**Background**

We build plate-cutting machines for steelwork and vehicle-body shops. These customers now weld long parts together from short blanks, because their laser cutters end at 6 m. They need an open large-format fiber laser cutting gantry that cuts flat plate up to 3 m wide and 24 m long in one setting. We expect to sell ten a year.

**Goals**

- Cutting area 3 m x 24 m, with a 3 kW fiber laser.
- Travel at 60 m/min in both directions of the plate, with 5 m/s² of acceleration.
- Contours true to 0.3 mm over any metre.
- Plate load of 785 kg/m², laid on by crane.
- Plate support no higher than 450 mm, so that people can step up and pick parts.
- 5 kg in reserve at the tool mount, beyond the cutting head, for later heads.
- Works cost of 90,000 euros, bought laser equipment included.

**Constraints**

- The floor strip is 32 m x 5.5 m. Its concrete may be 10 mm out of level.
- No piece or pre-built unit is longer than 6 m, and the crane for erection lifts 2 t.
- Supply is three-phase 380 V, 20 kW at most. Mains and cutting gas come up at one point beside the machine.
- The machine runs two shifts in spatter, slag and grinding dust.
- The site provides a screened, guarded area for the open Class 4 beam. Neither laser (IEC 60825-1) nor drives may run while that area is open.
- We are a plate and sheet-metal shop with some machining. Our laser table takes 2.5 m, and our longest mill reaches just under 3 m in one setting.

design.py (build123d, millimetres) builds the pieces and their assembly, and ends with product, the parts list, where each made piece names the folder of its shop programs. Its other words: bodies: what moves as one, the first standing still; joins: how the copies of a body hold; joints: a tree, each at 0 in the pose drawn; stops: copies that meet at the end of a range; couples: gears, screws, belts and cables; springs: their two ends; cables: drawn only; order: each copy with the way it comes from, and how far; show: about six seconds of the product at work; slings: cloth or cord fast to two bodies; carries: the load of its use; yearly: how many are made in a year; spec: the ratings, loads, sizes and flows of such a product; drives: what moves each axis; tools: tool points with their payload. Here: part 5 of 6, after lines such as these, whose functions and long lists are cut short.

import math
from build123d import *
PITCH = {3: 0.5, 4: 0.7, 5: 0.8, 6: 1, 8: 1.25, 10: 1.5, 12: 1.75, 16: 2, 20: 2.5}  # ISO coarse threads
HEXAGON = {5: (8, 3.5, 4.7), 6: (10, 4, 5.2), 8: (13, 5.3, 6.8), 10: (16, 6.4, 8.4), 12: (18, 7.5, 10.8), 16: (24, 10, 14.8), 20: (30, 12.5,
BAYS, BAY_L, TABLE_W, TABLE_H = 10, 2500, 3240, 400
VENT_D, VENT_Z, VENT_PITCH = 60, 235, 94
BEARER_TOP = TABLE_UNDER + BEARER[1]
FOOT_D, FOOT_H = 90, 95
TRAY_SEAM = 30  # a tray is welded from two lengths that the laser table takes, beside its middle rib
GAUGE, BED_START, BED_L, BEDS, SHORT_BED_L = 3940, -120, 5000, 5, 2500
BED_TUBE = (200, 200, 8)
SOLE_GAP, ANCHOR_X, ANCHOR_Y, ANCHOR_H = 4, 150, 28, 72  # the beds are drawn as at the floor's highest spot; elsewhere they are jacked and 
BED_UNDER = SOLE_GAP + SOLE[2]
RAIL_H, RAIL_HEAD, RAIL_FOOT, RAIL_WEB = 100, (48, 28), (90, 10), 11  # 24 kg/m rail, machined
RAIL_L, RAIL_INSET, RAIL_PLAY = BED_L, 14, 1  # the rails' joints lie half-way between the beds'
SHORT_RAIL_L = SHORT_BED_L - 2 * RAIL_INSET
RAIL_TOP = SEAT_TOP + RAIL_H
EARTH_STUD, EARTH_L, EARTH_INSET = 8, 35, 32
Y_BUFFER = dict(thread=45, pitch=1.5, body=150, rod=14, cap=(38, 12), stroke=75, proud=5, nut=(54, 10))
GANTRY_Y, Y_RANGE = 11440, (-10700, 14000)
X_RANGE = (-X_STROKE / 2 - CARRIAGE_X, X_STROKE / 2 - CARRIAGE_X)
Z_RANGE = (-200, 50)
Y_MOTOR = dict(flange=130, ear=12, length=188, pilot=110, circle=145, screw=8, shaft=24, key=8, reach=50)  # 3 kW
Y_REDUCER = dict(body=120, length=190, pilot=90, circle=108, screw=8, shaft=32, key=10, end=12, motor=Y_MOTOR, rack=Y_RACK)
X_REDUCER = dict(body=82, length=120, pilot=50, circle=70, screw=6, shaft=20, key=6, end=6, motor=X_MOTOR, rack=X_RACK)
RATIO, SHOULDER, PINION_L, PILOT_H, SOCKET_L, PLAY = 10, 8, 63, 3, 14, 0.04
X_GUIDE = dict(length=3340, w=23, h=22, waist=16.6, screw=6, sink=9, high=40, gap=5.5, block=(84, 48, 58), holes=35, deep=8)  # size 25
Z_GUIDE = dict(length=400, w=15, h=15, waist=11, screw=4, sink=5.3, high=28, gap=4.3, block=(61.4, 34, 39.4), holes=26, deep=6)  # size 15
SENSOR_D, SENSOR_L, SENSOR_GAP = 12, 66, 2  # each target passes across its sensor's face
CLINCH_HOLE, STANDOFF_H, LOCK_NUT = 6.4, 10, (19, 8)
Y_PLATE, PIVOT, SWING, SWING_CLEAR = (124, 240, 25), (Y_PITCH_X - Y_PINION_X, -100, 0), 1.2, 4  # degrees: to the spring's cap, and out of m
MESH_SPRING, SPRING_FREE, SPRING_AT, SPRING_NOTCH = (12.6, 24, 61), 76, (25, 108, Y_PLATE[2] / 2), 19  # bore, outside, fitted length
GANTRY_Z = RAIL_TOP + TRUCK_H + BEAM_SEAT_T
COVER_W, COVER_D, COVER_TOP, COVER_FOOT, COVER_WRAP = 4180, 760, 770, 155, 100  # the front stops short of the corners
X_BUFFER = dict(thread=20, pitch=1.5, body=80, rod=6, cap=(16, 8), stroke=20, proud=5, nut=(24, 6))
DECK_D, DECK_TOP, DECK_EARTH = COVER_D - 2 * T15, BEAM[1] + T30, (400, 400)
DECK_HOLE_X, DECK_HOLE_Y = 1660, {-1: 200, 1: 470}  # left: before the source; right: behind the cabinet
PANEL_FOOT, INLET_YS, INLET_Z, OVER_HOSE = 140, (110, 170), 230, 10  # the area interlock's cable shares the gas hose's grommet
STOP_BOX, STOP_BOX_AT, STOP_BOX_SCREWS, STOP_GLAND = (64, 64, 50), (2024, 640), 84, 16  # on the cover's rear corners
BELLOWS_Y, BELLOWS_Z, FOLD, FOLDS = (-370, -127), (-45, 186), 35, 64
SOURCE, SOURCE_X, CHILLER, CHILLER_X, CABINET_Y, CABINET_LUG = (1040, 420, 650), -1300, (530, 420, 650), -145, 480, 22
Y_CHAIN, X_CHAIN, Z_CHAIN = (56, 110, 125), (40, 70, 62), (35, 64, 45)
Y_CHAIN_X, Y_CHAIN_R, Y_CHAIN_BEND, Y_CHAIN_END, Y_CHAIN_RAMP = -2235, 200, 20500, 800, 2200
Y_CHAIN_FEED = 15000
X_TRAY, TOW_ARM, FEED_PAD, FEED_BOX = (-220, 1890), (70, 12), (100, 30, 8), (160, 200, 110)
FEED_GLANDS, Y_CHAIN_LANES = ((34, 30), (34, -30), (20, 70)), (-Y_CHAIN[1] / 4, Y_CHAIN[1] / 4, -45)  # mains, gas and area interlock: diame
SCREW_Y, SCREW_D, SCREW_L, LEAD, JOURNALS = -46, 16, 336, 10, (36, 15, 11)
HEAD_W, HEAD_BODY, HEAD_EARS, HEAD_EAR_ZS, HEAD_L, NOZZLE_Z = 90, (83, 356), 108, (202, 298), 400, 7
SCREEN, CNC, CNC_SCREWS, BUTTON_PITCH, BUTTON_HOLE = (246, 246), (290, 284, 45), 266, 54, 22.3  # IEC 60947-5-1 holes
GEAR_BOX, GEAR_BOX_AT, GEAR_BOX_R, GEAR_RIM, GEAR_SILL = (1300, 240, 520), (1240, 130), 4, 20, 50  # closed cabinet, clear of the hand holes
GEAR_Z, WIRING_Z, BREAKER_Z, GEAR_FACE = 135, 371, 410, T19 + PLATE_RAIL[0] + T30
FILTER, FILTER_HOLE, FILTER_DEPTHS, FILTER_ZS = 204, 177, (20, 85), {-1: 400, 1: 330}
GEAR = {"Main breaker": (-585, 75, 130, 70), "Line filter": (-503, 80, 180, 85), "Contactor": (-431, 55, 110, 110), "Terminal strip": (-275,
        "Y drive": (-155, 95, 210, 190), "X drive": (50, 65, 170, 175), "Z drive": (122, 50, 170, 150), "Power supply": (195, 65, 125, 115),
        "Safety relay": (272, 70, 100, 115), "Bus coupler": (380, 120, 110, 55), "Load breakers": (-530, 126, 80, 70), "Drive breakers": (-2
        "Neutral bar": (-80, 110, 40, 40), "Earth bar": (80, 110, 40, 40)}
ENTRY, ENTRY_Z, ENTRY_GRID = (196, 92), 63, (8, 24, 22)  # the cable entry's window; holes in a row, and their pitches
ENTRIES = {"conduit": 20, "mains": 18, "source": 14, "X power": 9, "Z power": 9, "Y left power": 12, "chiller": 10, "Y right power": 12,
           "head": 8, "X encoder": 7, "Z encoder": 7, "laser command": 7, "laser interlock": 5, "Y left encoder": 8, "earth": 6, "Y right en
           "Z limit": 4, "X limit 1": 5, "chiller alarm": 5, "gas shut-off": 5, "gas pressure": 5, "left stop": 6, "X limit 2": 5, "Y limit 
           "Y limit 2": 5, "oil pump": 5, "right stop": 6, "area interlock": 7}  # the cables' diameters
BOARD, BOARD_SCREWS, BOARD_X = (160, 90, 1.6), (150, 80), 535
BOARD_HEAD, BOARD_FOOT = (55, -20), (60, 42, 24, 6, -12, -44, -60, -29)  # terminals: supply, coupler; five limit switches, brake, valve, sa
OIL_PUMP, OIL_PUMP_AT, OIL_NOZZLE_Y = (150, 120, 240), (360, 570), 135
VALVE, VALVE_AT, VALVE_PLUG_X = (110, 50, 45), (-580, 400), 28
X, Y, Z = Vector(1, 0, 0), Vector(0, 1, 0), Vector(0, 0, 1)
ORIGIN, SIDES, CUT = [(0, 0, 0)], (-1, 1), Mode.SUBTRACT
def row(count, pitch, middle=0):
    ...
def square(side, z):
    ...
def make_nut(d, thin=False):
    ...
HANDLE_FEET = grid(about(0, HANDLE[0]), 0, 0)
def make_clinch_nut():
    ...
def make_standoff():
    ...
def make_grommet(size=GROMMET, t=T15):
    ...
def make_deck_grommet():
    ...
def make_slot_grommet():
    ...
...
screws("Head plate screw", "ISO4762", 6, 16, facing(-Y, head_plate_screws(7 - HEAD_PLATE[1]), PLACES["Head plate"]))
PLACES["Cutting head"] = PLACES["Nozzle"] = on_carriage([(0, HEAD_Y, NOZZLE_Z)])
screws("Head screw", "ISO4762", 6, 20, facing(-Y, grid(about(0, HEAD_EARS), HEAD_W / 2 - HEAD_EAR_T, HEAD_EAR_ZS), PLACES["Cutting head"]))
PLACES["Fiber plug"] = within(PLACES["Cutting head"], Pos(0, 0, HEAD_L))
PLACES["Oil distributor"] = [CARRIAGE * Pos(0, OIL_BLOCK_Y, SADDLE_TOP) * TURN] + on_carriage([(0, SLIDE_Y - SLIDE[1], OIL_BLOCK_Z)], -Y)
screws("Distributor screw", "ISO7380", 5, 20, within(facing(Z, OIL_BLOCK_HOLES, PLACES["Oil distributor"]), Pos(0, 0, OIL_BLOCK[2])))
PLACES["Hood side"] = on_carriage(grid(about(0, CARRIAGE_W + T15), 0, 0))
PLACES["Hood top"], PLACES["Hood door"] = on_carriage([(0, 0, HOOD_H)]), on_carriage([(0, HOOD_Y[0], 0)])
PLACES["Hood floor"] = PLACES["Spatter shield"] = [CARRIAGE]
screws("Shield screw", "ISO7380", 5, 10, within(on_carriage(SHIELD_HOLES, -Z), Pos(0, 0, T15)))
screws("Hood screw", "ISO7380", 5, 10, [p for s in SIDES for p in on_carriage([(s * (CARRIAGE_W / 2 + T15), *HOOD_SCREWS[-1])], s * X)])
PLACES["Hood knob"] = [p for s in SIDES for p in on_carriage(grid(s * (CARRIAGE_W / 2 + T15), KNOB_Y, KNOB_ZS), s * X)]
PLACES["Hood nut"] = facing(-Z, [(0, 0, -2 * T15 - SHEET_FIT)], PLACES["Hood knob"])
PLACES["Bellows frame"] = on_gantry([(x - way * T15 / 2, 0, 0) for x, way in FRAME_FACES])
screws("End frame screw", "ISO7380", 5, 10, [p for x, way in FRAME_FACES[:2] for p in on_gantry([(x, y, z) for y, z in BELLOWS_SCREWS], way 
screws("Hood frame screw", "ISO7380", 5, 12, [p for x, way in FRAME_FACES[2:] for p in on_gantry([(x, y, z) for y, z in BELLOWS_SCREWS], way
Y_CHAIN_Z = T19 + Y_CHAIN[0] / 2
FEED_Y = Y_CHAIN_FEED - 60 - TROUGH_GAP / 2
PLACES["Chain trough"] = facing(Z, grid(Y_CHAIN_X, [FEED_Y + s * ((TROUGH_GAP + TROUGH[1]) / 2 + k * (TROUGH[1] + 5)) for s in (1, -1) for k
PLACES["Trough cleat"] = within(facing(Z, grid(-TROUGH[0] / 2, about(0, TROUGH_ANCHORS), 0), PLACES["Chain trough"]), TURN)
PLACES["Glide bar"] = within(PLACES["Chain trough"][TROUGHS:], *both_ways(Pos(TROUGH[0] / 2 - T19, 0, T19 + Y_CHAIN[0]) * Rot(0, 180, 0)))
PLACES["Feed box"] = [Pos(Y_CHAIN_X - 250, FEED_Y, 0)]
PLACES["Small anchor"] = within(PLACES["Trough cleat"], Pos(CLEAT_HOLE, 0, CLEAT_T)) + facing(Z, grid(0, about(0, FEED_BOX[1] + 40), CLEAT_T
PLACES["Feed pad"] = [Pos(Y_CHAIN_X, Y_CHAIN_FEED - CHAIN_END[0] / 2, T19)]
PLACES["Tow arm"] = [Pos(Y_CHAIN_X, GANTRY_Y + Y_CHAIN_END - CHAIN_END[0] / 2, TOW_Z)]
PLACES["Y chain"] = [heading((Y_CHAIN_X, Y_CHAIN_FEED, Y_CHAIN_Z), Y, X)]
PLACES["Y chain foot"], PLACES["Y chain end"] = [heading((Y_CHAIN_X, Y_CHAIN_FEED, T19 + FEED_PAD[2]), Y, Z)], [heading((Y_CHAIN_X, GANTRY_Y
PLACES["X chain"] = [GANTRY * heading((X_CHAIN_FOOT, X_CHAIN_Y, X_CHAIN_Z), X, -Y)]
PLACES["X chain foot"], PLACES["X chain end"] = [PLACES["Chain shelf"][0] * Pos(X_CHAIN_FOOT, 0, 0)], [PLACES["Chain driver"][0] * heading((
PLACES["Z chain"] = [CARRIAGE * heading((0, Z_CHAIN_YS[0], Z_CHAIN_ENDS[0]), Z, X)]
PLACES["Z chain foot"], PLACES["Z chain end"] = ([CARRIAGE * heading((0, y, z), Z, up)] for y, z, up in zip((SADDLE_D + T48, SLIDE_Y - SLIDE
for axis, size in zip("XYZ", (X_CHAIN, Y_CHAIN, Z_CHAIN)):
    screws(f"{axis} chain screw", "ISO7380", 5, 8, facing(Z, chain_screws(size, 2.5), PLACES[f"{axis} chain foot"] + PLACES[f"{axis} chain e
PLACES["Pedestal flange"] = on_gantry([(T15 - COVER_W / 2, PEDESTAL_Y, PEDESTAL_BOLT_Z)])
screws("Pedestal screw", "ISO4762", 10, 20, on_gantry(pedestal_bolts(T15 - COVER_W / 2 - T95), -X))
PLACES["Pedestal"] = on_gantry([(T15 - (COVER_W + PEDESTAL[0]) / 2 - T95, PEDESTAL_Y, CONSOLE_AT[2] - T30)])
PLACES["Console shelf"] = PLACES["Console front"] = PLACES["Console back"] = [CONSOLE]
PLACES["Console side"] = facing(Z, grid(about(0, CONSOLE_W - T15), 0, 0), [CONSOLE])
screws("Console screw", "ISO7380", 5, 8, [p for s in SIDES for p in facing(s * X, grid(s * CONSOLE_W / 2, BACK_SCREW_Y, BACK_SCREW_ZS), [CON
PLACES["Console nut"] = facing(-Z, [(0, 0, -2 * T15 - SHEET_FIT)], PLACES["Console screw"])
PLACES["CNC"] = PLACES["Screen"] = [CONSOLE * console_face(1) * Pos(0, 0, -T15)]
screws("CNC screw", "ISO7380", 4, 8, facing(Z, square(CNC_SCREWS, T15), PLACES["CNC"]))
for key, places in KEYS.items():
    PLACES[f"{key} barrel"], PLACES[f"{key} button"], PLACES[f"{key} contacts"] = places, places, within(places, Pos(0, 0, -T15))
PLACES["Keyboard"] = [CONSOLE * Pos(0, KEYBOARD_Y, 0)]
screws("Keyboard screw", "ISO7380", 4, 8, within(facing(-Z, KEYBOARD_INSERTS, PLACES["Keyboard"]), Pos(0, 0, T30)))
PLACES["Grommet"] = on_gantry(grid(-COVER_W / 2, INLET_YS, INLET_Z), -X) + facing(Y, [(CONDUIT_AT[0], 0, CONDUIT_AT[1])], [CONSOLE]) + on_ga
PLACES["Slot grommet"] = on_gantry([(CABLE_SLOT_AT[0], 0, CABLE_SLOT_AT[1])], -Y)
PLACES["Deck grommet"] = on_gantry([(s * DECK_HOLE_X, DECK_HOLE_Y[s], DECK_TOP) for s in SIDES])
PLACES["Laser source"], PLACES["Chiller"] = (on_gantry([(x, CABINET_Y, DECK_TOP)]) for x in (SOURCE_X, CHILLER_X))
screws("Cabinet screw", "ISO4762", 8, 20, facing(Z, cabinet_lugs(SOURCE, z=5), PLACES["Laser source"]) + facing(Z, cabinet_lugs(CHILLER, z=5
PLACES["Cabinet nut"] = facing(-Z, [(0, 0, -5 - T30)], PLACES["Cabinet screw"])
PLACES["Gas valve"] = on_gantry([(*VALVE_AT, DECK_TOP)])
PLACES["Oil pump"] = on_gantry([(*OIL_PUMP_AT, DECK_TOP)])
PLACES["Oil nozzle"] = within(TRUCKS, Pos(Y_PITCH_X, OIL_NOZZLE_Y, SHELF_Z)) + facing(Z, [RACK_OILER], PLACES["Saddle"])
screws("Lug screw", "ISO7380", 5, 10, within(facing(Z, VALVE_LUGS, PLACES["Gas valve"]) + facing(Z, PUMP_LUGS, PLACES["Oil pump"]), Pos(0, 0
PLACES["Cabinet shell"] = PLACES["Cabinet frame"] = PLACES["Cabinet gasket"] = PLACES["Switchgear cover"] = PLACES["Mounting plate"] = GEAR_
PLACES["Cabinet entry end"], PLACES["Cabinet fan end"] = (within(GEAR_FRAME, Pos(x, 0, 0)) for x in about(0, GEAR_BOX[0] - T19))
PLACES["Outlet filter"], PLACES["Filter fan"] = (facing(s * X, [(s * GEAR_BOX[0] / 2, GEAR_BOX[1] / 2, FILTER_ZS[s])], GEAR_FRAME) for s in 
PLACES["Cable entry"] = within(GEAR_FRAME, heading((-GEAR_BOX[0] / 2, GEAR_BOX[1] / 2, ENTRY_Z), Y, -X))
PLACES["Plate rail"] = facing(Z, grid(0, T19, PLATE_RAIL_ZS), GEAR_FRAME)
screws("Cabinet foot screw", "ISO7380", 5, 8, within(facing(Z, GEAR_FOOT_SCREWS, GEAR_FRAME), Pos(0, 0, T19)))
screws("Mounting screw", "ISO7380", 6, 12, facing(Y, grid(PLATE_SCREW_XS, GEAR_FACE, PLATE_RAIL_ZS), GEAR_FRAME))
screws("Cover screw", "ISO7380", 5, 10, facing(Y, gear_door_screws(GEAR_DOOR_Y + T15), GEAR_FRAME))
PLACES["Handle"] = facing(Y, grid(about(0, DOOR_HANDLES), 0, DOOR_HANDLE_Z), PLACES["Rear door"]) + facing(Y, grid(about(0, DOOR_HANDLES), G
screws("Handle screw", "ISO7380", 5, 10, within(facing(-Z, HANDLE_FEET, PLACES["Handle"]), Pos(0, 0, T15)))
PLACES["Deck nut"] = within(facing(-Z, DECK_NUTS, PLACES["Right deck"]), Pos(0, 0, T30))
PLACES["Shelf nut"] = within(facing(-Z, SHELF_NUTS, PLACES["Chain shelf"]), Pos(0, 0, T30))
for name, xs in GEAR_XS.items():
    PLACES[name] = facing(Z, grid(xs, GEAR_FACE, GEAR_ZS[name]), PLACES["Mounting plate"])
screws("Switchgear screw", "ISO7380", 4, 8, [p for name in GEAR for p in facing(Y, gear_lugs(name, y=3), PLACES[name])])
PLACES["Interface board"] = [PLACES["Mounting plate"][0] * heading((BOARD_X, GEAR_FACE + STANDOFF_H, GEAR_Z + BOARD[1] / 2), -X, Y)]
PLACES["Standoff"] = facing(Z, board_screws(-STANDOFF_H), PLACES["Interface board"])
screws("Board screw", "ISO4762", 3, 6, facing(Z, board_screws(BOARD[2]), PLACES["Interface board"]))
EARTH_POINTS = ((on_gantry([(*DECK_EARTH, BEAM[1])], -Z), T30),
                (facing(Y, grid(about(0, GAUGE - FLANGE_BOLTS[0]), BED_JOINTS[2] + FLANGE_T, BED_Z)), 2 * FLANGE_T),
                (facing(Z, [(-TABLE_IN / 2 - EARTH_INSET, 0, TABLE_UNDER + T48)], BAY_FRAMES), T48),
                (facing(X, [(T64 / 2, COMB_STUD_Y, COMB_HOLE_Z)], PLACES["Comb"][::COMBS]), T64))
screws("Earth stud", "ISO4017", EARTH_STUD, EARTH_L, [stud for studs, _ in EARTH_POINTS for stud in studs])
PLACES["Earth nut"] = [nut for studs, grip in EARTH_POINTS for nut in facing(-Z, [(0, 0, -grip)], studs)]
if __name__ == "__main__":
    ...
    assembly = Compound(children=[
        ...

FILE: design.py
        *placed("Console screw"),  # Console screw
        *placed("Console nut", make_clinch_nut()),  # Console nut
        *placed("CNC", make_cnc()),  # CNC
        *placed("Screen", make_screen()),  # Screen
        *placed("CNC screw"),  # CNC screw
        *placed("Stop barrel", make_button_barrel()),  # Stop barrel
        *placed("Stop button", make_stop_mushroom()),  # Stop button
        *placed("Stop contacts", make_contact_block()),  # Stop contacts
        *placed("Red barrel", make_button_barrel()),  # Red barrel
        *placed("Red button", make_button_cap()),  # Red button
        *placed("Red contacts", make_contact_block()),  # Red contacts
        *placed("Green barrel", make_button_barrel()),  # Green barrel
        *placed("Green button", make_button_cap()),  # Green button
        *placed("Green contacts", make_contact_block()),  # Green contacts
        *placed("Keyboard", make_keyboard()),  # Keyboard
        *placed("Keyboard screw"),  # Keyboard screw
        *placed("Grommet", make_grommet()),  # Grommet
        *placed("Slot grommet", make_slot_grommet()),  # Slot grommet
        *placed("Deck grommet", make_deck_grommet()),  # Deck grommet
        *placed("Laser source", make_laser_source()),  # Laser source
        *placed("Chiller", make_chiller()),  # Chiller
        *placed("Cabinet screw"),  # Cabinet screw
        *placed("Cabinet nut", make_nut(8)),  # Cabinet nut
        *placed("Gas valve", make_gas_valve()),  # Gas valve
        *placed("Oil pump", make_oil_pump()),  # Oil pump
        *placed("Oil nozzle", make_oil_nozzle()),  # Oil nozzle
        *placed("Oil distributor", make_oil_distributor()),  # Oil distributor
        *placed("Distributor screw"),  # Distributor screw
        *placed("Lug screw"),  # Lug screw
        *placed("Cabinet shell", make_cabinet_shell()),  # Cabinet shell
        *placed("Cabinet entry end", make_cabinet_entry_end()),  # Cabinet entry end
        *placed("Cabinet fan end", make_cabinet_fan_end()),  # Cabinet fan end
        *placed("Cabinet frame", make_cabinet_frame()),  # Cabinet frame
        *placed("Cabinet gasket", make_cabinet_gasket()),  # Cabinet gasket
        *placed("Cabinet foot screw"),  # Cabinet foot screw
        *placed("Plate rail", make_plate_rail()),  # Plate rail
        *placed("Filter fan", make_air_filter(FILTER_DEPTHS[1])),  # Filter fan
        *placed("Outlet filter", make_air_filter(FILTER_DEPTHS[0])),  # Outlet filter
        *placed("Cable entry", make_cable_entry()),  # Cable entry
        *placed("Mounting plate", make_mounting_plate()),  # Mounting plate
        *placed("Mounting screw"),  # Mounting screw
        *placed("Switchgear cover", make_switchgear_cover()),  # Switchgear cover
        *placed("Cover screw"),  # Cover screw
        *placed("Deck nut", make_clinch_nut()),  # Deck nut
        *placed("Shelf nut", make_clinch_nut()),  # Shelf nut
        *placed("Main breaker", make_main_breaker()),  # Main breaker
        *placed("Line filter", make_switchgear("Line filter")),  # Line filter
        *placed("Contactor", make_switchgear("Contactor")),  # Contactor
        *placed("Terminal strip", make_terminal_strip("Terminal strip")),  # Terminal strip
        *placed("Neutral bar", make_terminal_strip("Neutral bar")),  # Neutral bar
        *placed("Earth bar", make_terminal_strip("Earth bar")),  # Earth bar
        *placed("Y drive", make_servo_drive("Y drive")),  # Y drive
        *placed("X drive", make_servo_drive("X drive")),  # X drive
        *placed("Z drive", make_servo_drive("Z drive")),  # Z drive
        *placed("Power supply", make_switchgear("Power supply")),  # Power supply
        *placed("Safety relay", make_switchgear("Safety relay")),  # Safety relay
        *placed("Bus coupler", make_switchgear("Bus coupler")),  # Bus coupler
        *placed("Load breakers", make_breaker_row("Load breakers")),  # Load breakers
        *placed("Drive breakers", make_breaker_row("Drive breakers")),  # Drive breakers
        *placed("Switchgear screw"),  # Switchgear screw
        *placed("Interface board", make_interface_board()),  # Interface board
        *placed("Standoff", make_standoff()),  # Standoff
        *placed("Board screw"),  # Board screw
        *placed("Earth stud"),  # Earth stud
        *placed("Earth nut", make_nut(EARTH_STUD)),  # Earth nut
    ])


# ---- Pieces
STEEL, SHEET, ALLOY = "mild steel S235", "steel DC01", "aluminium 6061-T6"
BLACK, WHITE, ORANGE = "#1c1d22 paint", "#e4e4e0 paint", "#f4540f paint"
MADE = {
    (STEEL, BLACK): "Side channel, End skirt, Bay plate, Bearer, Leg, Bed tube, Short bed tube, Bed flange, Bed cap, Sole plate, Jack pad, Joint seat, Rail seat, Short rail seat, Y stop, Limit dog, "
                    "Chain trough, Trough cleat, Glide bar, Feed pad, Rail hook, Hook block, Pedestal, Pedestal flange, Chain post, Chain driver",
    (STEEL, "blackened steel"): "Slat, Comb, Comb tie, Slag tray, Tray extension, Tray end, Tray rib, Rail clamp, Fishplate, Y drive plate, Spring cap, X stop, Striker, Bearing cap, Wheel spacer, Bearing spacer, Screw collar",
    (STEEL, "zinc steel"): "Mounting plate, Spatter shield",
    (STEEL, "bright steel"): "Rim strip",
    (STEEL, ORANGE): "Inner cheek, Guide cheek, Outer cheek, Truck end, Truck bulkhead, Buffer block, Truck top, Roller block, Drive shelf, Pinion guard, Drive gusset, Mesh lug, Tow arm",
    (SHEET, ORANGE): "Left side cover, Left nose cover, Right side cover",
    (STEEL, WHITE): "Beam seat, Beam, Top pad, Front pad, Front deck tube, Rear deck tube, Joist, Left bridge end, Right bridge end, Left deck, Right deck, Chain shelf, "
                    "Cover post, Cover stud, Front rim, Rear rim, End rim, Cross bar, Corner brace, Sensor lug, Bellows guide, Console shelf, Plate rail, Cabinet frame",
    (SHEET, WHITE): "Front panel, Panel extension, Left end panel, Right end panel, Rear door, Hood side, Hood top, Hood floor, Hood door, Console front, Console side, Console back, "
                    "Switchgear cover, Cabinet shell, Cabinet entry end, Cabinet fan end",
    (SHEET, BLACK): "Bellows frame",
    ("aluminium 5052-H32", WHITE): "Hand hole lid",
    (ALLOY, "anodised aluminium"): "Saddle, Z body, Carriage rib, X drive plate, Guide seat, Lower support, Upper support, Z motor plate, Nut housing, Z slide, Head plate",
    ("steel C45", "ground steel"): "Wheel",
    ("steel C45", "blackened steel"): "Axle, Pivot pin",
    ("phosphor bronze", "bronze"): "Hold-down sleeve",
    ("brass C260", "brass"): "Scraper",
}
PIECES = {name: {"folder": name.lower().replace(" ", "_").replace("-", "_"), "material": material, "finish": finish} for (material, finish), names in MADE.items() for name in names.split(", ")}
PIECES |= {name: {"bought": "%s M%dx%d" % size} for name, size in SCREWS.items()}
PIECES |= {name: {"bought": size} for size, names in {
    "ISO4032 M12": "Seam nut, Flange nut", "ISO4032 M16": "Anchor nut", "ISO4032 M8": "Cabinet nut, Earth nut", "ISO4032 M10": "Mesh nut", "ISO4035 M16x1.5": "Roller nut", "ISO4032 M20x1.5": "Axle nut",
    "ISO4035 M12x1": "Sensor nut", "ISO7089 M20": "Axle washer", "ISO2338 10x40": "Beam dowel, Rack pin", "ISO2338 10x20": "Head dowel, Flange dowel", "ISO2338 10x70": "Spring pin",
    "CLINCH M5": "Hood nut, Console nut, Deck nut, Shelf nut, Lid nut", "ISO4032 M5": "Stop box nut", "ISO7089 M8": "X plate washer",
    "BEARING 6205": "Wheel bearing inner, Wheel bearing outer", "BEARING 6000": "Loose bearing inner, Loose bearing outer"}.items() for name in names.split(", ")}


def threads(d, points, way, length, male=False, pitch=None):
    return [{"male": male, "d": d, "pitch": pitch or PITCH[d], "from": list(p), "to": list(Vector(p) + way * length)} for p in points]


def buy(unit, *parts):
    """A unit as it is sold; each of its parts has a name, material, finish, grams and perhaps threads."""
    for name, material, finish, grams, *tapped in parts:
        PIECES[name] = {"bought": unit, "material": material, "finish": finish, "grams": grams} | ({"threads": sum(tapped, [])} if tapped else {})


buy("levelling foot M20 with lock nut, steel base 90, 2500 kg", ("Levelling foot", "steel", "blackened steel", 900, threads(20, [(0, 0, FOOT_H)], -Z, 35, True)))
buy("bonded anchor stud M16 x 220 with shim", ("Anchor", "steel", "blackened steel", 115, threads(16, [(0, 0, ANCHOR_H)], -Z, 60, True)))
buy("heavy washer 17 x 50 x 5", ("Anchor washer", "steel", "blackened steel", 68))
buy("hammer-set anchor 8 x 50, mushroom head", ("Small anchor", "steel", "zinc steel", 7))
for name, length in (("Rail", RAIL_L), ("Short rail", SHORT_RAIL_L)):
    buy(f"machined guide rail, 24 kg/m section, {length} long, head ground all round, foot's edges milled, ends tapped for fishplates",
        (name, "hardened steel", "ground steel", round(24.5 * length), threads(10, fish_holes(length), X, RAIL_WEB)))
    PIECES[name]["inside"] = BLACK
for axis, size, joules, grams in (("Y", Y_BUFFER, 2000, (140, 1400, 70, 15)), ("X", X_BUFFER, 70, (18, 150, 10, 2))):
    d, pitch = size["thread"], size["pitch"]
    buy(f"hydraulic shock absorber M{d} x {pitch}, stroke {size['stroke']}, {joules} J for emergency stops", (f"{axis} buffer", "steel", "bright steel", grams[0]), (f"{axis} buffer cap", "PA6", "orange plastic", grams[3]),
        (f"{axis} buffer body", "steel", "blackened steel", grams[1], threads(d, [(0, 0, size["proud"])], -Z, size["body"], True, pitch)))
    buy(f"lock nut M{d} x {pitch}", (f"{axis} buffer nut", "steel", "blackened steel", grams[2], threads(d, ORIGIN, Z, size["nut"][1], False, pitch)))
buy(f"die spring ISO 10243, heavy, 25 x {SPRING_FREE} free length, 99 N/mm", ("Mesh spring", "spring steel", "red paint", 100))
buy("wrapped plain bush ISO 3547, 25 x 28 x 15, PTFE-lined", ("Pivot bush", "bronze", "bronze", 15))
buy("bow handle 120 x 40, M5", ("Handle", "aluminium", "black paint", 35, threads(5, HANDLE_FEET, Z, 12)))
buy("rubber buffer 12 x 20, one stud M4", ("Z buffer", "rubber", "black rubber", 4, threads(4, ORIGIN, -Z, 8, True)))
for unit, stud, roller, grams in (("KRE 35 with eccentric collar", "Roller stud", "Guide roller", 100), ("KR 35", "Hook stud", "Hook roller", 90)):
    buy(f"cam follower {unit}, needle bearing, sealed, hexagon sockets",
        (stud, "bearing steel", "ground steel", grams, threads(16, [(0, 0, 32)], -Z, 17, True, 1.5)), (roller, "bearing steel", "ground steel", 75))

for axis, unit, name, grams in (("Y", Y_REDUCER, "3 kW, 400 V, 9.55 N m", (6500, 2400, 6400, 500, 1400, 14400, 1200)), ("X", X_REDUCER, "1 kW, 230 V, 3.18 N m", (2700, 900, 2100, 200, 400, 6800, 620))):
    motor = unit["motor"]
    buy(f"AC servo motor {name}, 3000 rpm, absolute encoder, flange {motor['flange']}", (f"{axis} motor", "aluminium", "black paint", grams[0]), (f"{axis} rotor", "steel", "bright steel", grams[1]))
    buy(f"planetary reducer {unit['body']}, {RATIO}:1, 3 arcmin",
        (f"{axis} reducer", "steel", "grey paint", grams[2], threads(unit["screw"], bolt_circle(unit, 0), Z, 16), threads(motor["screw"], bolt_circle(motor, unit["length"]), -Z, 16)),
        (f"{axis} reducer input", "steel", "bright steel", grams[3]),
        (f"{axis} reducer output", "steel", "bright steel", grams[4], threads(unit["end"], [(0, 0, 1 - SHOULDER - PINION_L)], Z, 24)))
    buy("helical rack and pinion, module {module}, {teeth} teeth, racks {length} long, hardened and ground".format(**unit["rack"]),
        (f"{axis} rack", "hardened steel", "blackened steel", grams[5]), (f"{axis} pinion", "hardened steel", "ground steel", grams[6]))
buy("hardened shaft end washer 13 x 40 x 6", ("Y pinion washer", "hardened steel", "blackened steel", 53))
buy("large washer 6.4 x 25 x 2", ("X pinion washer", "steel", "zinc steel", 7))
buy("AC servo motor 400 W, 230 V, 1.27 N m, 3000 rpm, absolute encoder, 24 V spring brake, flange 60", ("Z motor", "aluminium", "black paint", 1400), ("Z rotor", "steel", "bright steel", 450))
for axis, guide, name, grams in (("X", X_GUIDE, "25, standard, 3340 long, 26.5 kN", (10700, 510)), ("Z", Z_GUIDE, "15, standard, 400 long, 11.4 kN", (580, 180))):
    buy(f"profile rail and carriage {name}", (f"{axis} guide", "bearing steel", "ground steel", grams[0]),
        (f"{axis} block", "bearing steel", "ground steel", grams[1], threads(guide["screw"], square(guide["holes"], guide["high"]), -Z, guide["deep"])))
buy(f"ball screw and nut 16 x 10, thread {SCREW_L} long, 10.8 kN",
    ("Ball screw", "bearing steel", "bright steel", 540, threads(12, [(0, 0, JOURNALS[0])], -Z, 17, True, 1)),
    ("Ball nut", "bearing steel", "grey steel", 241))
buy("angular contact ball bearing 7001, 12 x 28 x 8, sealed", ("Fixed bearing inner", "bearing steel", "ground steel", 7), ("Fixed bearing outer", "bearing steel", "ground steel", 14))
buy("bearing lock nut M12 x 1, 19 square, with brass-tipped set screw", ("Screw lock nut", "steel", "blackened steel", 15, threads(12, ORIGIN, Z, LOCK_NUT[1], False, 1)))
buy("spring retaining clip for a 10 mm shaft", ("Circlip", "spring steel", "blackened steel", 0.4))
PIECES["Circlip"]["flexible"] = True
buy("servo clamp coupling 32 x 32, bores 10 and 14, 5 N m", ("Coupling", "aluminium", "aluminium", 50, threads(3, coupling_screws(0.6), Y, 10)))
for axis in "XYZ":
    buy(f"inductive proximity sensor M12, 4 mm on all metals, 24 V, PNP, normally closed, {axis} limit", (f"{axis} limit switch", "brass", "nickel", 25, threads(SENSOR_D, ORIGIN, Z, SENSOR_L - 6, True, 1)))
for axis, size, grams in (("X", X_CHAIN, 2300), ("Y", Y_CHAIN, 24000), ("Z", Z_CHAIN, 800)):
    buy(f"cable chain {size[0]} x {size[1]}, pitch {size[2]}, with end brackets and strain relief", (f"{axis} chain", "PA6", "black plastic", grams),
        *((f"{axis} chain {end}", "PA6", "black plastic", 60) for end in ("foot", "end")))
    PIECES[f"{axis} chain"]["flexible"] = True  # its links are drawn as one piece that folds
for hand in ("Left", "Right"):
    buy(f"pleated way cover, {FOLDS} folds, flame-resistant fabric, {hand.lower()}", (f"{hand} bellows", "fabric", "black fabric", 2200))
buy("autofocus fiber laser cutting head 3 kW, 24 V, QBH, 100/200 mm, capacitive gap sensor",
    ("Cutting head", "aluminium", "grey paint", 4600, threads(11, [(0, 0, 12)], Z, 6, False, 0.75), threads(16, [(0, 0, HEAD_L)], -Z, 14, False, 1)))
buy("cutting nozzle 28, M11, bore 2", ("Nozzle", "copper", "copper", 25, threads(11, [(0, 0, 12)], Z, 5, True, 0.75)))
buy("QBH fiber connector with screwed lock sleeve", ("Fiber plug", "stainless steel", "stainless steel", 200, threads(16, ORIGIN, -Z, 10, True, 1)))
buy("fiber laser source 3 kW optical, 380 V, 9 kW, water-cooled, with two-channel stop interlock, water interlock and armoured fiber", ("Laser source", "steel", "white paint", 130000))
buy("water chiller, two circuits, 380 V, 3 kW, with flow and temperature alarm", ("Chiller", "steel", "white paint", 75000))
buy("proportional pressure regulator for cutting gas, closed loop, 0.2 to 25 bar, set by 0 to 10 V, with spring-closed shut-off valve, 24 V, 8 W", ("Gas valve", "aluminium", "aluminium", 1500))
buy("laser CNC with 12 inch touch screen and soft keys, 24 V, 40 W, fieldbus", ("CNC", "aluminium", "#2a2c48 paint", 3800, threads(4, square(CNC_SCREWS, 0), -Z, 8)), ("Screen", "PC", "#b9b4dc plastic", 130))
buy("connection box for mains 380 V, 50 A, IP54, with lockable isolator, glands, earth bar, keyed four-pole socket for the area interlock and a walled-off union for cutting gas", ("Feed box", "steel", "grey paint", 2600))
buy("knurled thumb screw DIN 464 M5 x 8", ("Hood knob", "steel", "blackened steel", 16, threads(5, ORIGIN, -Z, 8, True)))
buy("central lubricator, 2 litres, 24 V, 30 W, with timer and level alarm", ("Oil pump", "PA6", "grey plastic", 3200))
buy("metering oil nozzle M8 for 4 mm tube", ("Oil nozzle", "brass", "brass", 14, threads(8, ORIGIN, -Z, 10, True)))
buy("wireless machine keyboard with two M4 inserts", ("Keyboard", "aluminium", "black paint", 600, threads(4, KEYBOARD_INSERTS, Z, 7)))
BARREL, RING_NUT = threads(22, [(0, 0, -1)], -Z, 17, True, 1.5), threads(22, ORIGIN, -Z, 18, False, 1.5)
buy("latching mushroom stop switch D22, two break contacts, 24 V",
    ("Stop barrel", "PA6", "black plastic", 14, BARREL), ("Stop button", "PA6", "red plastic", 14), ("Stop contacts", "PA6", "grey plastic", 32, RING_NUT))
buy("latching mushroom stop switch in its box, IP65, two break contacts, 24 V", ("Stop box", "PC", "yellow plastic", 160), ("Stop box button", "PA6", "red plastic", 14))
buy("filter fan 204 x 204, snap-in, IP54, 100 m3/h, 24 V, 12 W", ("Filter fan", "ABS", "grey plastic", 850))
buy("outlet filter 204 x 204, snap-in, IP54", ("Outlet filter", "ABS", "grey plastic", 330))
buy("split cable entry gland with clamping inserts, snap-in, IP54", ("Cable entry", "PA6", "black plastic", 260))
buy("self-adhesive EPDM foam strip 16 x 4", ("Cabinet gasket", "foam", "black rubber", 30))
buy("metering oil distributor, six outlets for 4 mm tube", ("Oil distributor", "aluminium", "aluminium", 70))
for key in ("Red", "Green"):
    buy(f"lit panel key D22, {key.lower()}, one make contact, 24 V",
        (f"{key} barrel", "PA6", "black plastic", 12, BARREL), (f"{key} button", "PC", f"{key.lower()} plastic", 2.5), (f"{key} contacts", "PA6", "grey plastic", 33, RING_NUT))
buy("rubber grommet for a 35 mm hole, 35 x 28, 1.5 mm panel", ("Grommet", "rubber", "black rubber", 5))
buy("rubber grommet for a 60 mm hole, 60 x 52, 3 mm panel", ("Deck grommet", "rubber", "black rubber", 9))
buy("rubber edge grommet for a 220 x 30 slot, 1.5 mm panel", ("Slot grommet", "rubber", "black rubber", 11))
buy("brass board pillar M3, 10 high, with stud", ("Standoff", "brass", "brass", 2, threads(3, ORIGIN, -Z, 6, True), threads(3, [(0, 0, STANDOFF_H)], -Z, 7)))
for name, unit, material, finish, grams in (
        ("Main breaker", "main switch and circuit breaker, 3 poles + N, shrouded terminals, 400 V, 50 A", "PA6", "grey plastic", 900),
        ("Line filter", "line filter, 3 phases + N, 400 V, 50 A", "steel", "zinc steel", 1500),
        ("Contactor", "safety contactor, 3 poles and mirror contact, 400 V, 40 A, coil 24 V", "PA6", "dark grey plastic", 1000),
        ("Load breakers", "circuit breakers on a busbar, 400 V: 3 poles C25, 3 poles C10, 1 pole C6", "PA6", "grey plastic", 850),
        ("Drive breakers", "circuit breakers on a busbar, 400 V: twice 3 poles C16, 1 pole C10, 1 pole C6", "PA6", "grey plastic", 970),
        ("Terminal strip", "terminal strip, two decks of 12 poles, 10 mm2, 400 V, with shrouded feed terminals L1 L2 L3 N PE", "PA6", "grey plastic", 350),
        ("Neutral bar", "neutral terminal bar, 12 ways, 16 mm2, shrouded", "PA6", "blue plastic", 200),
        ("Earth bar", "earth terminal bar, 12 ways, 16 mm2", "PA6", "green plastic", 200),
        ("Y drive", "servo drive 3 kW, 400 V, 8.4 A, 25 A peak, safe torque off, braking resistor", "aluminium", "dark grey paint", 2900),
        ("X drive", "servo drive 1 kW, 230 V, 6 A, 18 A peak, safe torque off, braking resistor", "aluminium", "dark grey paint", 1500),
        ("Z drive", "servo drive 400 W, 230 V, 2.8 A, 9 A peak, safe torque off", "aluminium", "dark grey paint", 1000),
        ("Power supply", "enclosed power supply 230 V to 24 V, 240 W, 10 A", "aluminium", "aluminium", 1000),
        ("Safety relay", "safety relay with contact extension, two channels, feedback loop, 24 V, five instant and four 0.5 s delayed contacts", "PA6", "yellow plastic", 350),
        ("Bus coupler", "fieldbus digital and analogue I/O and height controller, 24 V", "PA6", "blue plastic", 500)):
    buy(unit, (name, material, finish, grams))
PIECES["Interface board"] = {"folder": "interface_board", "material": "FR4", "finish": "green plastic"}

# ---- Bodies and joins
def every(names):
    return [f"{name}-{k + 1}" for name in names.split(", ") for k in range(len(PLACES[name]))]


def share(names, k, of):
    """The k-th of so many equal shares of each piece's copies."""
    return [copy for name in names.split(", ") for i, copy in enumerate(every(name)) if i * of // len(PLACES[name]) == k]


PLACE_OF = {copy: place for name in PLACES for copy, place in zip(every(name), PLACES[name])}
SPOT = {copy: tuple((place * Pos(0, 0, 1)).position) for copy, place in PLACE_OF.items()}


def joined(kind, names, others, count=1):
    """Joins each copy to the nearest so many of the others."""
    copies, others = every(names) if isinstance(names, str) else names, every(others)
    return [[copy, other, kind] for copy in copies for other in sorted(others, key=lambda o: math.dist(SPOT[o], SPOT[copy]))[:count]]


BED_TUBES, SEATS, CHEEKS, DECK_TUBES = "Bed tube, Short bed tube", "Joint seat, Rail seat, Short rail seat", "Inner cheek, Guide cheek, Outer cheek", "Front deck tube, Rear deck tube"
LEFT_DECK_NUTS, RIGHT_DECK_NUTS = ([nut for nut in every("Deck nut") if SPOT[nut][0] * side > 0] for side in SIDES)
LEFT_LID_NUTS, RIGHT_LID_NUTS = ([nut for nut in every("Lid nut") if SPOT[nut][0] * side > 0] for side in SIDES)
TRAYS = every("Slag tray")
JOINS = [join for rule in (  # MAG fillet welds; stitch and plug welds on sheet
    ("weld", share("Leg", 0, 2), "Bearer"), ("weld", share("Leg", 1, 2), "Side channel"), ("weld", "Bearer, End skirt, Bay plate", "Side channel", 2),
    ("rests", "Slag tray, Tray extension", "Bearer", 2), ("weld", "Tray extension", "Slag tray"), ("rests", "Comb tie", "Bearer"),
    ("weld", SEATS, BED_TUBES), ("weld", "Y stop, Limit dog", SEATS), ("weld", "Trough cleat, Glide bar, Feed pad", "Chain trough"), ("weld", "Hook block", "Rail hook"),
    ("weld", "Truck end, Truck bulkhead, Truck top, Roller block", CHEEKS, 2), ("weld", "Drive gusset, Drive shelf", "Inner cheek, Guide cheek"), ("weld", "Drive gusset, Mesh lug", "Drive shelf"), ("weld", "Tow arm", "Outer cheek"),
    ("weld", "Buffer block", "Truck end"),
    ("weld", f"Beam, {DECK_TUBES}", "Beam seat, Left bridge end, Right bridge end", 4), ("weld", "Top pad, Front pad, Chain shelf, Sensor lug, Bellows guide", "Beam"),
    ("weld", "Joist, Left deck, Right deck", DECK_TUBES, 2), ("weld", "Chain shelf, Front panel, Panel extension", "Front deck tube"), ("weld", "Panel extension", "Front panel"),
    ("weld", "Cover post, Cover stud", "Front rim, Rear rim"), ("weld", "End rim, Cross bar", "Front rim, Rear rim", 2),
    ("weld", "Corner brace, Front panel, Panel extension", "Front rim"), ("weld", "Corner brace, Left end panel, Right end panel", "End rim"), ("weld", "Left end panel, Right end panel", "Cover post", 2),
    ("weld", "Chain driver", "Chain post"), ("weld", "Hood side", "Hood top, Hood floor", 2), ("weld", "Pedestal flange, Console shelf", "Pedestal"),
    ("weld", "Console side", "Console front, Console shelf", 2), ("weld", "Cabinet entry end, Cabinet fan end, Cabinet frame, Plate rail", "Cabinet shell"),
    ("weld", "Cabinet entry end, Cabinet fan end", "Cabinet frame"), ("glue", "Cabinet gasket", "Cabinet frame"), ("snap", "Outlet filter, Cable entry", "Cabinet entry end"), ("snap", "Filter fan", "Cabinet fan end"),
    ("press", "Pivot pin", "Drive shelf"), ("press", "Pivot bush, Spring pin", "Y drive plate"), ("press", "Flange dowel", "Bed flange", 2), ("press", "Rack pin", "Y rack"),
    ("press", LEFT_LID_NUTS, "Front panel"), ("press", RIGHT_LID_NUTS, "Panel extension"), ("press", LEFT_DECK_NUTS, "Left deck"),
    ("press", "Wheel bearing outer", "Wheel"), ("press", "Loose bearing inner", "Ball screw"), ("press", RIGHT_DECK_NUTS, "Right deck"), ("press", "Shelf nut", "Chain shelf"),
    ("press", "Loose bearing outer", "Lower support"),  # a push fit, in which the ring follows the screw as it warms
    ("press", "Beam dowel", "Truck top"), ("press", "Head dowel", "Z slide"), ("press", "Hood nut", "Hood door"), ("press", "Console nut", "Console back"),
    ("clamp", "Coupling", "Ball screw, Z rotor", 2)) for join in joined(*rule)]
JOINS += [[a, b, kind] for bay in range(BAYS) for name, kind in (("Slat", "rests"), ("Comb tie", "weld")) for a in share(name, bay, BAYS) for b in share("Comb", bay, BAYS)]
JOINS += [[wall, tray if SPOT[wall][0] < TRAY_SEAM else f"Tray extension-{k + 1}", "weld"] for k, tray in enumerate(TRAYS) for wall in share("Tray end, Tray rib", k, len(TRAYS))]
JOINS += [[f"{hand} bellows-1", frame, "glue"] for k, hand in enumerate(("Left", "Right")) for frame in every("Bellows frame")[k::2]]  # bonded and riveted


def on_segment(names, tube):
    """The copies that belong to the bed segment with this tube."""
    (x, y, _), length = SPOT[tube], SHORT_BED_L if tube.startswith("Short") else BED_L
    return [copy for copy in every(names) if abs(SPOT[copy][0] - x) < BED_TUBE[0] and abs(SPOT[copy][1] - y) < length / 2]


JOINS += [[copy, tube, "weld"] for tube in every(BED_TUBES) for copy in on_segment("Sole plate, Bed flange, Bed cap", tube)]

TRUCK_FRAME = f"{CHEEKS}, Truck end, Truck bulkhead, Buffer block, Truck top, Roller block, Drive shelf, Drive gusset, Mesh lug, Tow arm"
BODIES = {
    "ground": every("Rail"),
    "gantry": every(
        f"{TRUCK_FRAME}, Pinion guard, Roller stud, Roller nut, Y limit switch, Wheel bearing inner, Bearing spacer, Wheel spacer, Axle, Axle washer, Axle nut, Rail hook, Hook block, Hook stud, Hook screw, Scraper, "
        "Scraper screw, Guard screw, Pivot pin, Hold-down sleeve, Mesh spring, Spring cap, Mesh screw, Mesh nut, Y plate screw, Beam seat, Beam seat screw, Beam dowel, Beam, Top pad, Front pad, "
        f"{DECK_TUBES}, Joist, Chain shelf, Left bridge end, Right bridge end, Left deck, Right deck, Left end panel, Right end panel, Left side cover, Right side cover, "
        "Side cover screw, End frame screw, Cover post, Cover stud, Front rim, Rear rim, End rim, Cross bar, Corner brace, Front panel, Panel extension, Hand hole lid, "
        "Lid screw, Rear door, Door screw, X guide, X guide screw, X rack, X rack screw, X stop, X stop screw, X buffer, X limit switch, Pedestal flange, Pedestal screw, Pedestal, "
        "Console shelf, Console front, Console back, Console side, Console screw, Console nut, CNC, Screen, CNC screw, Stop barrel, Stop button, Stop contacts, Red barrel, "
        "Red button, Red contacts, Green barrel, Green button, Green contacts, Keyboard, Keyboard screw, Laser source, Chiller, Cabinet screw, Cabinet nut, Gas valve, Oil pump, "
        "Grommet, Deck grommet, Slot grommet, Sensor lug, Bellows guide, Deck nut, Shelf nut, Switchgear cover, Cover screw, Left nose cover, Lid nut, X buffer cap, X buffer body, X buffer nut, "
        "Cabinet shell, Cabinet entry end, Cabinet fan end, Cabinet frame, Cabinet gasket, Cabinet foot screw, Plate rail, Filter fan, Outlet filter, Cable entry, "
        "Handle, Handle screw, Stop box, Stop box button, Stop box screw, Stop box nut, "
        f"Lug screw, Mounting plate, Mounting screw, {', '.join(GEAR)}, Switchgear screw, Interface board, Standoff, Board screw, Y chain end, X chain foot, X chain")
    + share("Y chain screw", 1, 2) + share("Bellows frame, X chain screw", 0, 2) + every("Sensor nut")[:4] + every("Oil nozzle")[:2] + ["Earth stud-1", "Earth nut-1"],
    "carriage": every(
        "X block, X block screw, Saddle, Z body, Saddle screw, Carriage rib, Rib foot screw, Rib face screw, Striker, Striker screw, X drive plate, X plate washer, X plate screw, X reducer, "
        "X reducer screw, X motor, X motor screw, Chain post, Post screw, Chain driver, Guide seat, Z guide, Z guide screw, Lower support, Upper support, Support screw, "
        "Loose bearing outer, Fixed bearing outer, Bearing cap, Bearing cap screw, Z buffer, Z limit switch, Z motor plate, Motor plate screw, Z motor, Z motor screw, "
        "Hood side, Hood top, Hood floor, Spatter shield, Shield screw, Hood door, Hood screw, Hood knob, Hood nut, Hood frame screw, Left bellows, Right bellows, X chain end, Z chain foot, Z chain")
    + share("Bellows frame, X chain screw", 1, 2) + share("Z chain screw, Oil distributor, Distributor screw", 0, 2) + every("Sensor nut")[4:] + every("Oil nozzle")[2:],
    "slide": every("Z slide, Z block, Z block screw, Ball nut, Ball nut screw, Nut housing, Nut housing screw, Head plate, Head dowel, Head plate screw, Cutting head, Head screw, Nozzle, Fiber plug")
    + every("Z chain end") + share("Z chain screw, Oil distributor, Distributor screw", 1, 2),
    "Z screw": every("Ball screw, Loose bearing inner, Circlip, Fixed bearing inner, Screw collar, Screw lock nut, Coupling, Coupling screw, Z rotor"),
}
JOINTS = [{"name": name, "type": "slide", "on": on, "moves": moves, "at": list(at), "axis": list(axis), "range": list(travel)} for name, on, moves, at, axis, travel in (
    ("Y", "ground", "gantry", (GAUGE / 2, TRUCK_MIDDLE, RAIL_TOP), Y, Y_RANGE),
    ("X", "gantry", "carriage", SPOT["X block-1"], X, X_RANGE),
    ("Z", "carriage", "slide", SPOT["Ball nut-1"], Z, Z_RANGE))]
COUPLES = []


def turns(body, on, axis, drive=None, between=None, **coupling):
    """A body that turns about its first copy, freely or as another joint drives it."""
    JOINTS.append({"name": body, "type": "hinge", "on": on, "moves": body, "at": list(PLACE_OF[BODIES[body][0]].position), "axis": list(axis)})
    if drive:
        COUPLES.append({"follows": body, "drive": drive, "between": between, **coupling})


def nearest(names, copy):
    return min(every(names), key=lambda other: math.dist(SPOT[other], SPOT[copy]))


turns("Z screw", "carriage", Z, "Z", ["Ball screw-1", "Ball nut-1"], ratio=-360 / LEAD, unit=True)
SWINGS, SPRINGS = ("Y right swing", "Y left swing"), []
for k, body in enumerate(SWINGS):
    BODIES[body] = share("Pivot bush, Y drive plate, Spring pin, Y reducer, Y reducer screw, Y motor, Y motor screw", k, 2)
    turns(body, "gantry", Z)
    JOINTS[-1]["range"] = [0, SWING]
    SPRINGS.append({"copy": f"Mesh spring-{k + 1}", "from": ["gantry", list(PLACES["Spring cap"][k].position)], "to": [body, list(PLACES["Mesh spring"][k].position)]})
for body, axis, on, unit, k, count, sense in (("Y right", "Y", SWINGS[0], Y_REDUCER, 0, 2, -1), ("Y left", "Y", SWINGS[1], Y_REDUCER, 1, 2, 1), ("X", "X", "carriage", X_REDUCER, 0, 1, -1)):
    pinion, output, *_ = BODIES[f"{body} pinion"] = share(f"{axis} pinion, {axis} reducer output, {axis} pinion washer, {axis} pinion screw", k, count)
    hub, _ = BODIES[f"{body} rotor"] = share(f"{axis} reducer input, {axis} rotor", k, count)
    turns(f"{body} pinion", on, Z, axis, [pinion, nearest(f"{axis} rack", pinion)], ratio=sense * math.degrees(1 / pitch_radius(unit["rack"])), unit=True)
    turns(f"{body} rotor", on, Z, f"{body} pinion", [hub, output], ratio=RATIO, unit=True)

for k in range(4):
    wheel, *_ = BODIES[f"wheel {k + 1}"] = share("Wheel, Wheel bearing outer", k, 4)
    BODIES[f"guide roller {k + 1}"], BODIES[f"hook roller {k + 1}"] = share("Guide roller", k, 4), share("Hook roller", k, 4)
    turns(f"wheel {k + 1}", "gantry", X, "Y", [wheel, nearest("Rail", wheel)], friction=True)
    turns(f"guide roller {k + 1}", "gantry", Z)
    turns(f"hook roller {k + 1}", "gantry", X)
STOPS = [{"joint": joint, "at": at, "between": pair} for joint, travel, pairs in (
    ("Y", Y_RANGE, (["Buffer block-1", "Y buffer cap-1"], ["Buffer block-2", "Y buffer cap-2"])),
    ("X", X_RANGE, (["Striker-1", "X buffer cap-1"], ["Striker-1", "X buffer cap-2"])),
    ("Z", Z_RANGE, (["Nut housing-1", "Z buffer-1"], ["Nut housing-1", "Z buffer-2"]))) for at, pair in zip(travel, pairs)]
STOPS += [{"joint": body, "at": SWING, "between": share("Spring pin, Spring cap", k, 2)} for k, body in enumerate(SWINGS)]

# ---- Cables and hoses
# The building's cable and gas line end at the feed box.
# 380 V, 3 phases + N + PE, 50 A: isolator in the feed box > Y chain (5 x 10 mm2) > feed terminals > main breaker and line filter (both with N) > load breakers, contactors and neutral bar.
# Load breakers > power supply (2 A), and by the terminal strip > source (15 A) and chiller (6 A).
# Two contactors in series > drive breakers > two Y drives (25 A peak, 4 x 2.5 mm2), X drive (18 A peak, 4 x 1.5 mm2) and Z drive (9 A peak, 4 x 0.75 mm2).
# Neutral bar: the return of the 230 V units, which are the power supply and the X and Z drives.
# Each drive has a power and an encoder cable to its motor; those of X and Z run through the X chain, and the Z power cable has a pair for the brake.
# 24 V, 10 A: power supply > safety relay, bus coupler, filter fan (0.5 A), interface board (fused 2 A), and by terminal strip and conduit > CNC.
# Interface board: five limit switches in, passed to the bus coupler; Z brake (0.3 A) and gas shut-off (0.35 A) out, both fed through a contact of the safety relay.
# Downward, the nozzle's touch on the earthed plate stops Z.
# Bus coupler: fieldbus from the CNC on to the four drives, laser command, gas pressure (0 to 10 V, set and actual), chiller alarm, oil pump (1.3 A),
# and the head's focus, gap sensor and alarms through both chains.
# Chiller: the flow and temperature contacts of both circuits, closed only while it runs, lie in the source's water interlock, by a cable of their own.
# Area interlock (remote interlock connector, IEC 60825-1): the site's door switches, light barriers and fixed stop buttons > socket on the feed box > Y chain (4 x 0.75 mm2, 24 V).
# It and three stop buttons (console, both rear corners) in series, two channels > terminal strip > safety relay. Its instant contacts open the laser's interlock,
# drop gas shut-off and Z brake, and open each drive's quick-stop input. Half a second later the others open both safe torque off channels of each drive
# and drop both contactors, whose mirror contacts lie in the relay's reset loop. None of this passes through the bus.
# Earth: the feed box's bar > a stud on each rail bed, and from bay to bay along the table, with a strap to each comb frame;
# the mains cable's PE > feed terminal > earth bar > filter, drives and power supply, and a stud on the gantry's deck.
# Oil: pump > both Y racks, and through the X chain > distributor > X rack, X blocks, and through the Z chain > distributor > Z blocks and ball nut.
# Cables and hoses are tied down every 300 mm; the ties aren't drawn
CABLES = []


def lead(d, colour, *legs):
    """A cable through the corners of its legs (body, frame, points); a fourth number is that corner's radius."""
    corners = [(body, (frame * Pos(*p[:3])).position, p[3] if len(p) > 3 else 3.2 * d) for body, frame, points in legs for p in points]
    CABLES.append({"d": d, "finish": f"{colour} plastic", "through": [[body, list(p), list(way)] for body, p, way in rounded(corners)]})


def terminal(name, side, depth=0.7, k=0, head=False):
    """A terminal at the foot or the head of the k-th such unit on the mounting plate."""
    w, h, d = GEAR[name][1:] if name in GEAR else (BOARD[0], BOARD[1] - 8, (STANDOFF_H + 6) / depth)
    x = GEAR_BOX_AT[0] + (GEAR_XS[name][k] + side * (w / 4 + 3) if name in GEAR else BOARD_X - side)
    return x, GEAR_BOX_AT[1] + GEAR_FACE + depth * d, DECK_TOP + GEAR_ZS.get(name, GEAR_Z) + (h + 4 if head else -4 * (name in GEAR))


def from_cabinet(cable, unit, lane):
    """From a terminal, through the cable's own hole in the entry, toward its lane on the deck."""
    start, wall, (across, up) = terminal(*unit), GEAR_BOX_AT[0] - GEAR_BOX[0] / 2, entry_hole(cable)
    y, z, out = GEAR_BOX_AT[1] + GEAR_BOX[1] / 2 + across, DECK_TOP + ENTRY_Z + up, wall - 110 + across / 2
    behind = lane > GEAR_BOX_AT[1] + GEAR_BOX[1]
    return [start, (*start[:2], z), (wall + 50, y, z), (out, y, z), (out if behind else out - 180, lane, z)]


def cabinet_lead(cable, colour, unit, end, lane, body="gantry"):
    """A cable from the cabinet along a lane; end lists its last corners, from its far end back."""
    start = from_cabinet(cable, unit, lane)
    lead(ENTRIES[cable], colour, ("gantry", GANTRY, [*start, (end[-1][0], *start[-1][1:]), *end[:0:-1]]), (body, GANTRY, end[:1]))


def port(x, size, k, lane):
    px, py, pz = cabinet_ports(size)[k]
    return [(x + px, CABINET_Y + py, DECK_TOP + pz), (x + px, lane, DECK_TOP + pz)]


def over_deck(start, end, lane, layer=0):
    z = DECK_TOP + 16 + 16 * layer
    return "gantry", GANTRY, [*start, (start[-1][0], lane, z), (end[-1][0], lane, z), *end[::-1]]


def y_chain_legs(k, lift=0):
    x, y, inlet, z, (w, _, _) = Y_CHAIN_X + Y_CHAIN_LANES[k], FEED_Y + FEED_GLANDS[k][1], INLET_YS[k > 0], INLET_Z + lift, FEED_BOX
    path, top = [(x, Y_CHAIN_FEED + u, Y_CHAIN_Z + v, r) for u, v, r in y_chain_path()], Y_CHAIN_Z + 2 * Y_CHAIN_R - GANTRY_Z
    return (("ground", Location(), [(SPOT["Feed box-1"][0] + w / 2 + SOCKET_L, y, Y_CHAIN_Z), (x, y, Y_CHAIN_Z), *path[:-1]]),
            ("gantry", GANTRY, [(x, Y_CHAIN_END, top), (x, inlet, top), (x, inlet, z), (60 - COVER_W / 2, inlet, z), (220 - COVER_W / 2, inlet, DECK_TOP + 16 + lift)]))


lead(ENTRIES["mains"], "black", *y_chain_legs(0), ("gantry", GANTRY, from_cabinet("mains", ("Terminal strip", -1.5), INLET_YS[0])[::-1]))
valve_in, valve_out = ([(VALVE_AT[0] + s * (VALVE[0] / 2 + SOCKET_L + out), VALVE_AT[1], DECK_TOP + VALVE[2] / 2) for out in (0, 50)] for s in SIDES)
lead(12, "blue", *y_chain_legs(1), ("gantry", GANTRY, [(-1740, 140, DECK_TOP + 16), (valve_in[1][0], 140, DECK_TOP + 16), *valve_in[::-1]]))
lead(ENTRIES["area interlock"], "red", *y_chain_legs(2, OVER_HOSE), ("gantry", GANTRY, from_cabinet("area interlock", ("Terminal strip", -0.45), 160)[::-1]))

DRIVES = (("Y drive", 0), ("Y drive", 1), ("X drive", 0), ("Z drive", 0))
for k, (d, colour, a, b) in enumerate((  # wiring from unit to unit, between the two rows
        (10, "black", ("Terminal strip", -1.5), ("Main breaker", 1)), (10, "black", ("Main breaker", -1), ("Line filter", -1)),
        (9, "black", ("Line filter", 1), ("Contactor", -1)), (9, "black", ("Contactor", 1, 0.4), ("Contactor", 1, 0.7, 1)), (9, "black", ("Contactor", -1, 0.7, 1), ("Drive breakers", -1)),
        (9, "black", ("Line filter", 1, 0.9), ("Load breakers", -1)),
        (8, "black", ("Load breakers", 0.5), ("Terminal strip", 0.45, 0.9)), (7, "black", ("Load breakers", 1), ("Terminal strip", 1, 0.9)), (6, "black", ("Load breakers", 1.5), ("Power supply", -1)),
        *((7 - j // 2, "black", ("Drive breakers", 0.4 * (j + 1)), (name, -1, 0.7, n)) for j, (name, n) in enumerate(DRIVES)),
        *((5, "blue", ("Neutral bar", side), (name, 1, 0.45)) for side, name in zip(row(4, 1), ("Line filter", "X drive", "Z drive", "Power supply"))),
        *((5, "yellow", ("Earth bar", side), (name, -1, 0.45, n)) for side, (name, n) in zip((-1.6, -1.2, -0.8, -0.4, 0.4, 0.8, 1.2), (("Line filter", 0), ("Terminal strip", 0), *DRIVES, ("Power supply", 0)))),
        (4, "blue", ("Power supply", 0.6), ("Terminal strip", -1, 0.9)),
        (4, "blue", ("Power supply", 1), ("Safety relay", -1)), (4, "blue", ("Power supply", 1, 0.55), ("Bus coupler", -1)), (4, "blue", ("Power supply", 1, 0.9), ("Interface board", BOARD_HEAD[0])),
        (5, "red", ("Terminal strip", -0.5, 0.9), ("Safety relay", 1)),
        *((5, "red", ("Safety relay", -1, 0.8 + 0.1 * n), ("Contactor", 1, 0.9, n)) for n in range(2)),  # coil and mirror contact
        *((5, "red", ("Safety relay", -0.5, 0.4 + 0.1 * j), (name, 1, 0.6, n)) for j, (name, n) in enumerate(DRIVES)),  # quick stop and safe torque off
        (4, "red", ("Safety relay", 1, 0.9), ("Bus coupler", -1.5)),  # tells the CNC of a stop
        (6, "green", ("Terminal strip", -1.4, 0.9), ("Bus coupler", -0.5, 0.9)),
        (5, "green", ("Bus coupler", 0.5, 0.9), ("Z drive", 1, 0.9)), (5, "green", ("Z drive", -1, 0.9), ("X drive", 1, 0.9)), (5, "green", ("X drive", -1, 0.9), ("Y drive", 1, 0.9, 1)),
        (5, "green", ("Y drive", -1, 0.9, 1), ("Y drive", 1, 0.9)), (6, "grey", ("Bus coupler", 1), ("Interface board", BOARD_HEAD[1])))):
    start, end = (terminal(*unit, head=GEAR_ZS.get(unit[0]) != BREAKER_Z) for unit in (a, b))
    z = DECK_TOP + WIRING_Z + 2 * (k % 4)
    lead(d, colour, ("gantry", GANTRY, [start, (*start[:2], z), (*end[:2], z), end]))
fan_plug = (GEAR_BOX_AT[0] + GEAR_BOX[0] / 2 - 20, GEAR_BOX_AT[1] + 180, DECK_TOP + FILTER_ZS[1] - FILTER_HOLE / 2)
for colour, start, end in (  # under the lower row: brake; the safety contact in the feed of brake and gas; fan
        ("grey", terminal("Interface board", BOARD_FOOT[5]), terminal("Z drive", -1, 0.45)), ("red", terminal("Interface board", BOARD_FOOT[7]), terminal("Safety relay", 1)),
        ("blue", terminal("Power supply", 1), fan_plug)):
    z = DECK_TOP + GEAR_Z - 25
    lead(4, colour, ("gantry", GANTRY, [start, (*start[:2], z), (*end[:2], z), end]))

(deck_tip,), bed_tips, bay_tips, comb_tips = ([tuple((stud * Pos(0, 0, -EARTH_L)).position) for stud in studs] for studs, _ in EARTH_POINTS)
cabinet_lead("earth", "yellow", ("Terminal strip", 1.5), [tuple(Vector(deck_tip) - GANTRY.position)], DECK_EARTH[1])
gland_x, floor_z = SPOT["Feed box-1"][0] + FEED_BOX[0] / 2 + SOCKET_L, BED_UNDER / 2 + 2
for (x, y, z), lane in zip(bed_tips, (FEED_Y + 6, FEED_Y)):
    lead(6, "yellow", ("ground", Location(), [(gland_x, lane, floor_z), (x, lane, floor_z), (x, lane, z), (x, y, z)]))
(x, y, z), lane = bay_tips[BAYS // 2], FEED_Y - 6
lead(6, "yellow", ("ground", Location(), [(gland_x, lane, floor_z), (x - FOOT_D, lane, floor_z), (x - FOOT_D, y, floor_z), (x, y, floor_z), (x, y, z)]))
for (x, y, z), (_, far, _) in zip(bay_tips, bay_tips[1:]):
    lead(6, "yellow", ("ground", Location(), [(x, y, z), (x, y, z - 25), (x + 50, y, z - 25), (x + 50, far, z - 25), (x, far, z - 25), (x, far, z)]))
for (x, y, z), tip in zip(bay_tips, comb_tips):  # through a vent, over the tray's end
    vent, head = (y + VENT_PITCH / 2, BEARER_TOP + 7), z + EARTH_L + HEXAGON[EARTH_STUD][1]
    lead(5, "yellow", ("ground", Location(), [tip, (tip[0] - 18, *tip[1:]), (tip[0] - 18, *vent), (x, *vent), (x, y, head + 30), (x, y, head)]))

coil, controller = ([(VALVE_AT[0] + s * VALVE_PLUG_X, y, DECK_TOP + VALVE[2] + 35) for y in (VALVE_AT[1] - VALVE[1] / 2 - SOCKET_L, 300)] for s in SIDES)
cabinet_lead("gas shut-off", "grey", ("Interface board", BOARD_FOOT[6]), coil, 234)
cabinet_lead("gas pressure", "grey", ("Bus coupler", 1.5), controller, 242)
cabinet_lead("source", "black", ("Terminal strip", 0.45), port(SOURCE_X, SOURCE, 1, 158), 158)
cabinet_lead("chiller", "black", ("Terminal strip", 1), port(CHILLER_X, CHILLER, 3, 206), 206)
cabinet_lead("laser command", "grey", ("Bus coupler", -1), port(SOURCE_X, SOURCE, 2, 172), 172)
cabinet_lead("laser interlock", "red", ("Safety relay", -1), port(SOURCE_X, SOURCE, 0, 182), 182)
cabinet_lead("chiller alarm", "grey", ("Bus coupler", -0.5), port(CHILLER_X, CHILLER, 6, 226), 226)
lead(5, "red", over_deck(port(SOURCE_X, SOURCE, 6, 228), port(CHILLER_X, CHILLER, 0, 228), 228, 2))  # water interlock
for k, lane in enumerate((196, 212)):  # the source's water
    lead(12, "blue", over_deck(port(SOURCE_X, SOURCE, 4 + k, lane), port(CHILLER_X, CHILLER, 2 - k, lane), lane))
for hand, side, lane in (("left", -1, 246), ("right", 1, 500)):
    x, z = side * STOP_BOX_AT[0], STOP_BOX_AT[1]
    cabinet_lead(f"{hand} stop", "red", ("Terminal strip", -0.45, 0.7 + 0.2 * side), [(x, COVER_D - SOCKET_L, z), (x, lane, z)], lane)

for k, (hand, side) in enumerate((("right", 1), ("left", -1))):  # Y motors
    for j, (kind, colour, socket) in enumerate(zip(("power", "encoder"), ("orange", "green"), motor_sockets(Y_MOTOR))):
        x, y, z = (GANTRY.inverse() * PLACES["Y motor"][k] * Pos(*socket)).position
        up_x, up_y = side * (DECK_HOLE_X - 8 + 16 * j), DECK_HOLE_Y[side] - 14 + 28 * j
        cabinet_lead(f"Y {hand} {kind}", colour, ("Y drive", SIDES[j], 0.7, 1 - k), [(x, y, z), (up_x, y, z), (up_x, up_y, z)], up_y, SWINGS[k])
pump_ports = [[(OIL_PUMP_AT[0] + x + math.copysign(out, x), OIL_PUMP_AT[1] + y, DECK_TOP + z) for out in (0, 40)] for x, y, z in PUMP_PORTS]
x, y, z = pump_ports[2][0]
cabinet_lead("oil pump", "grey", ("Bus coupler", 0.5), [(x, y, z), (x + 120, y, z), (x + 120, 440, z)], 440)
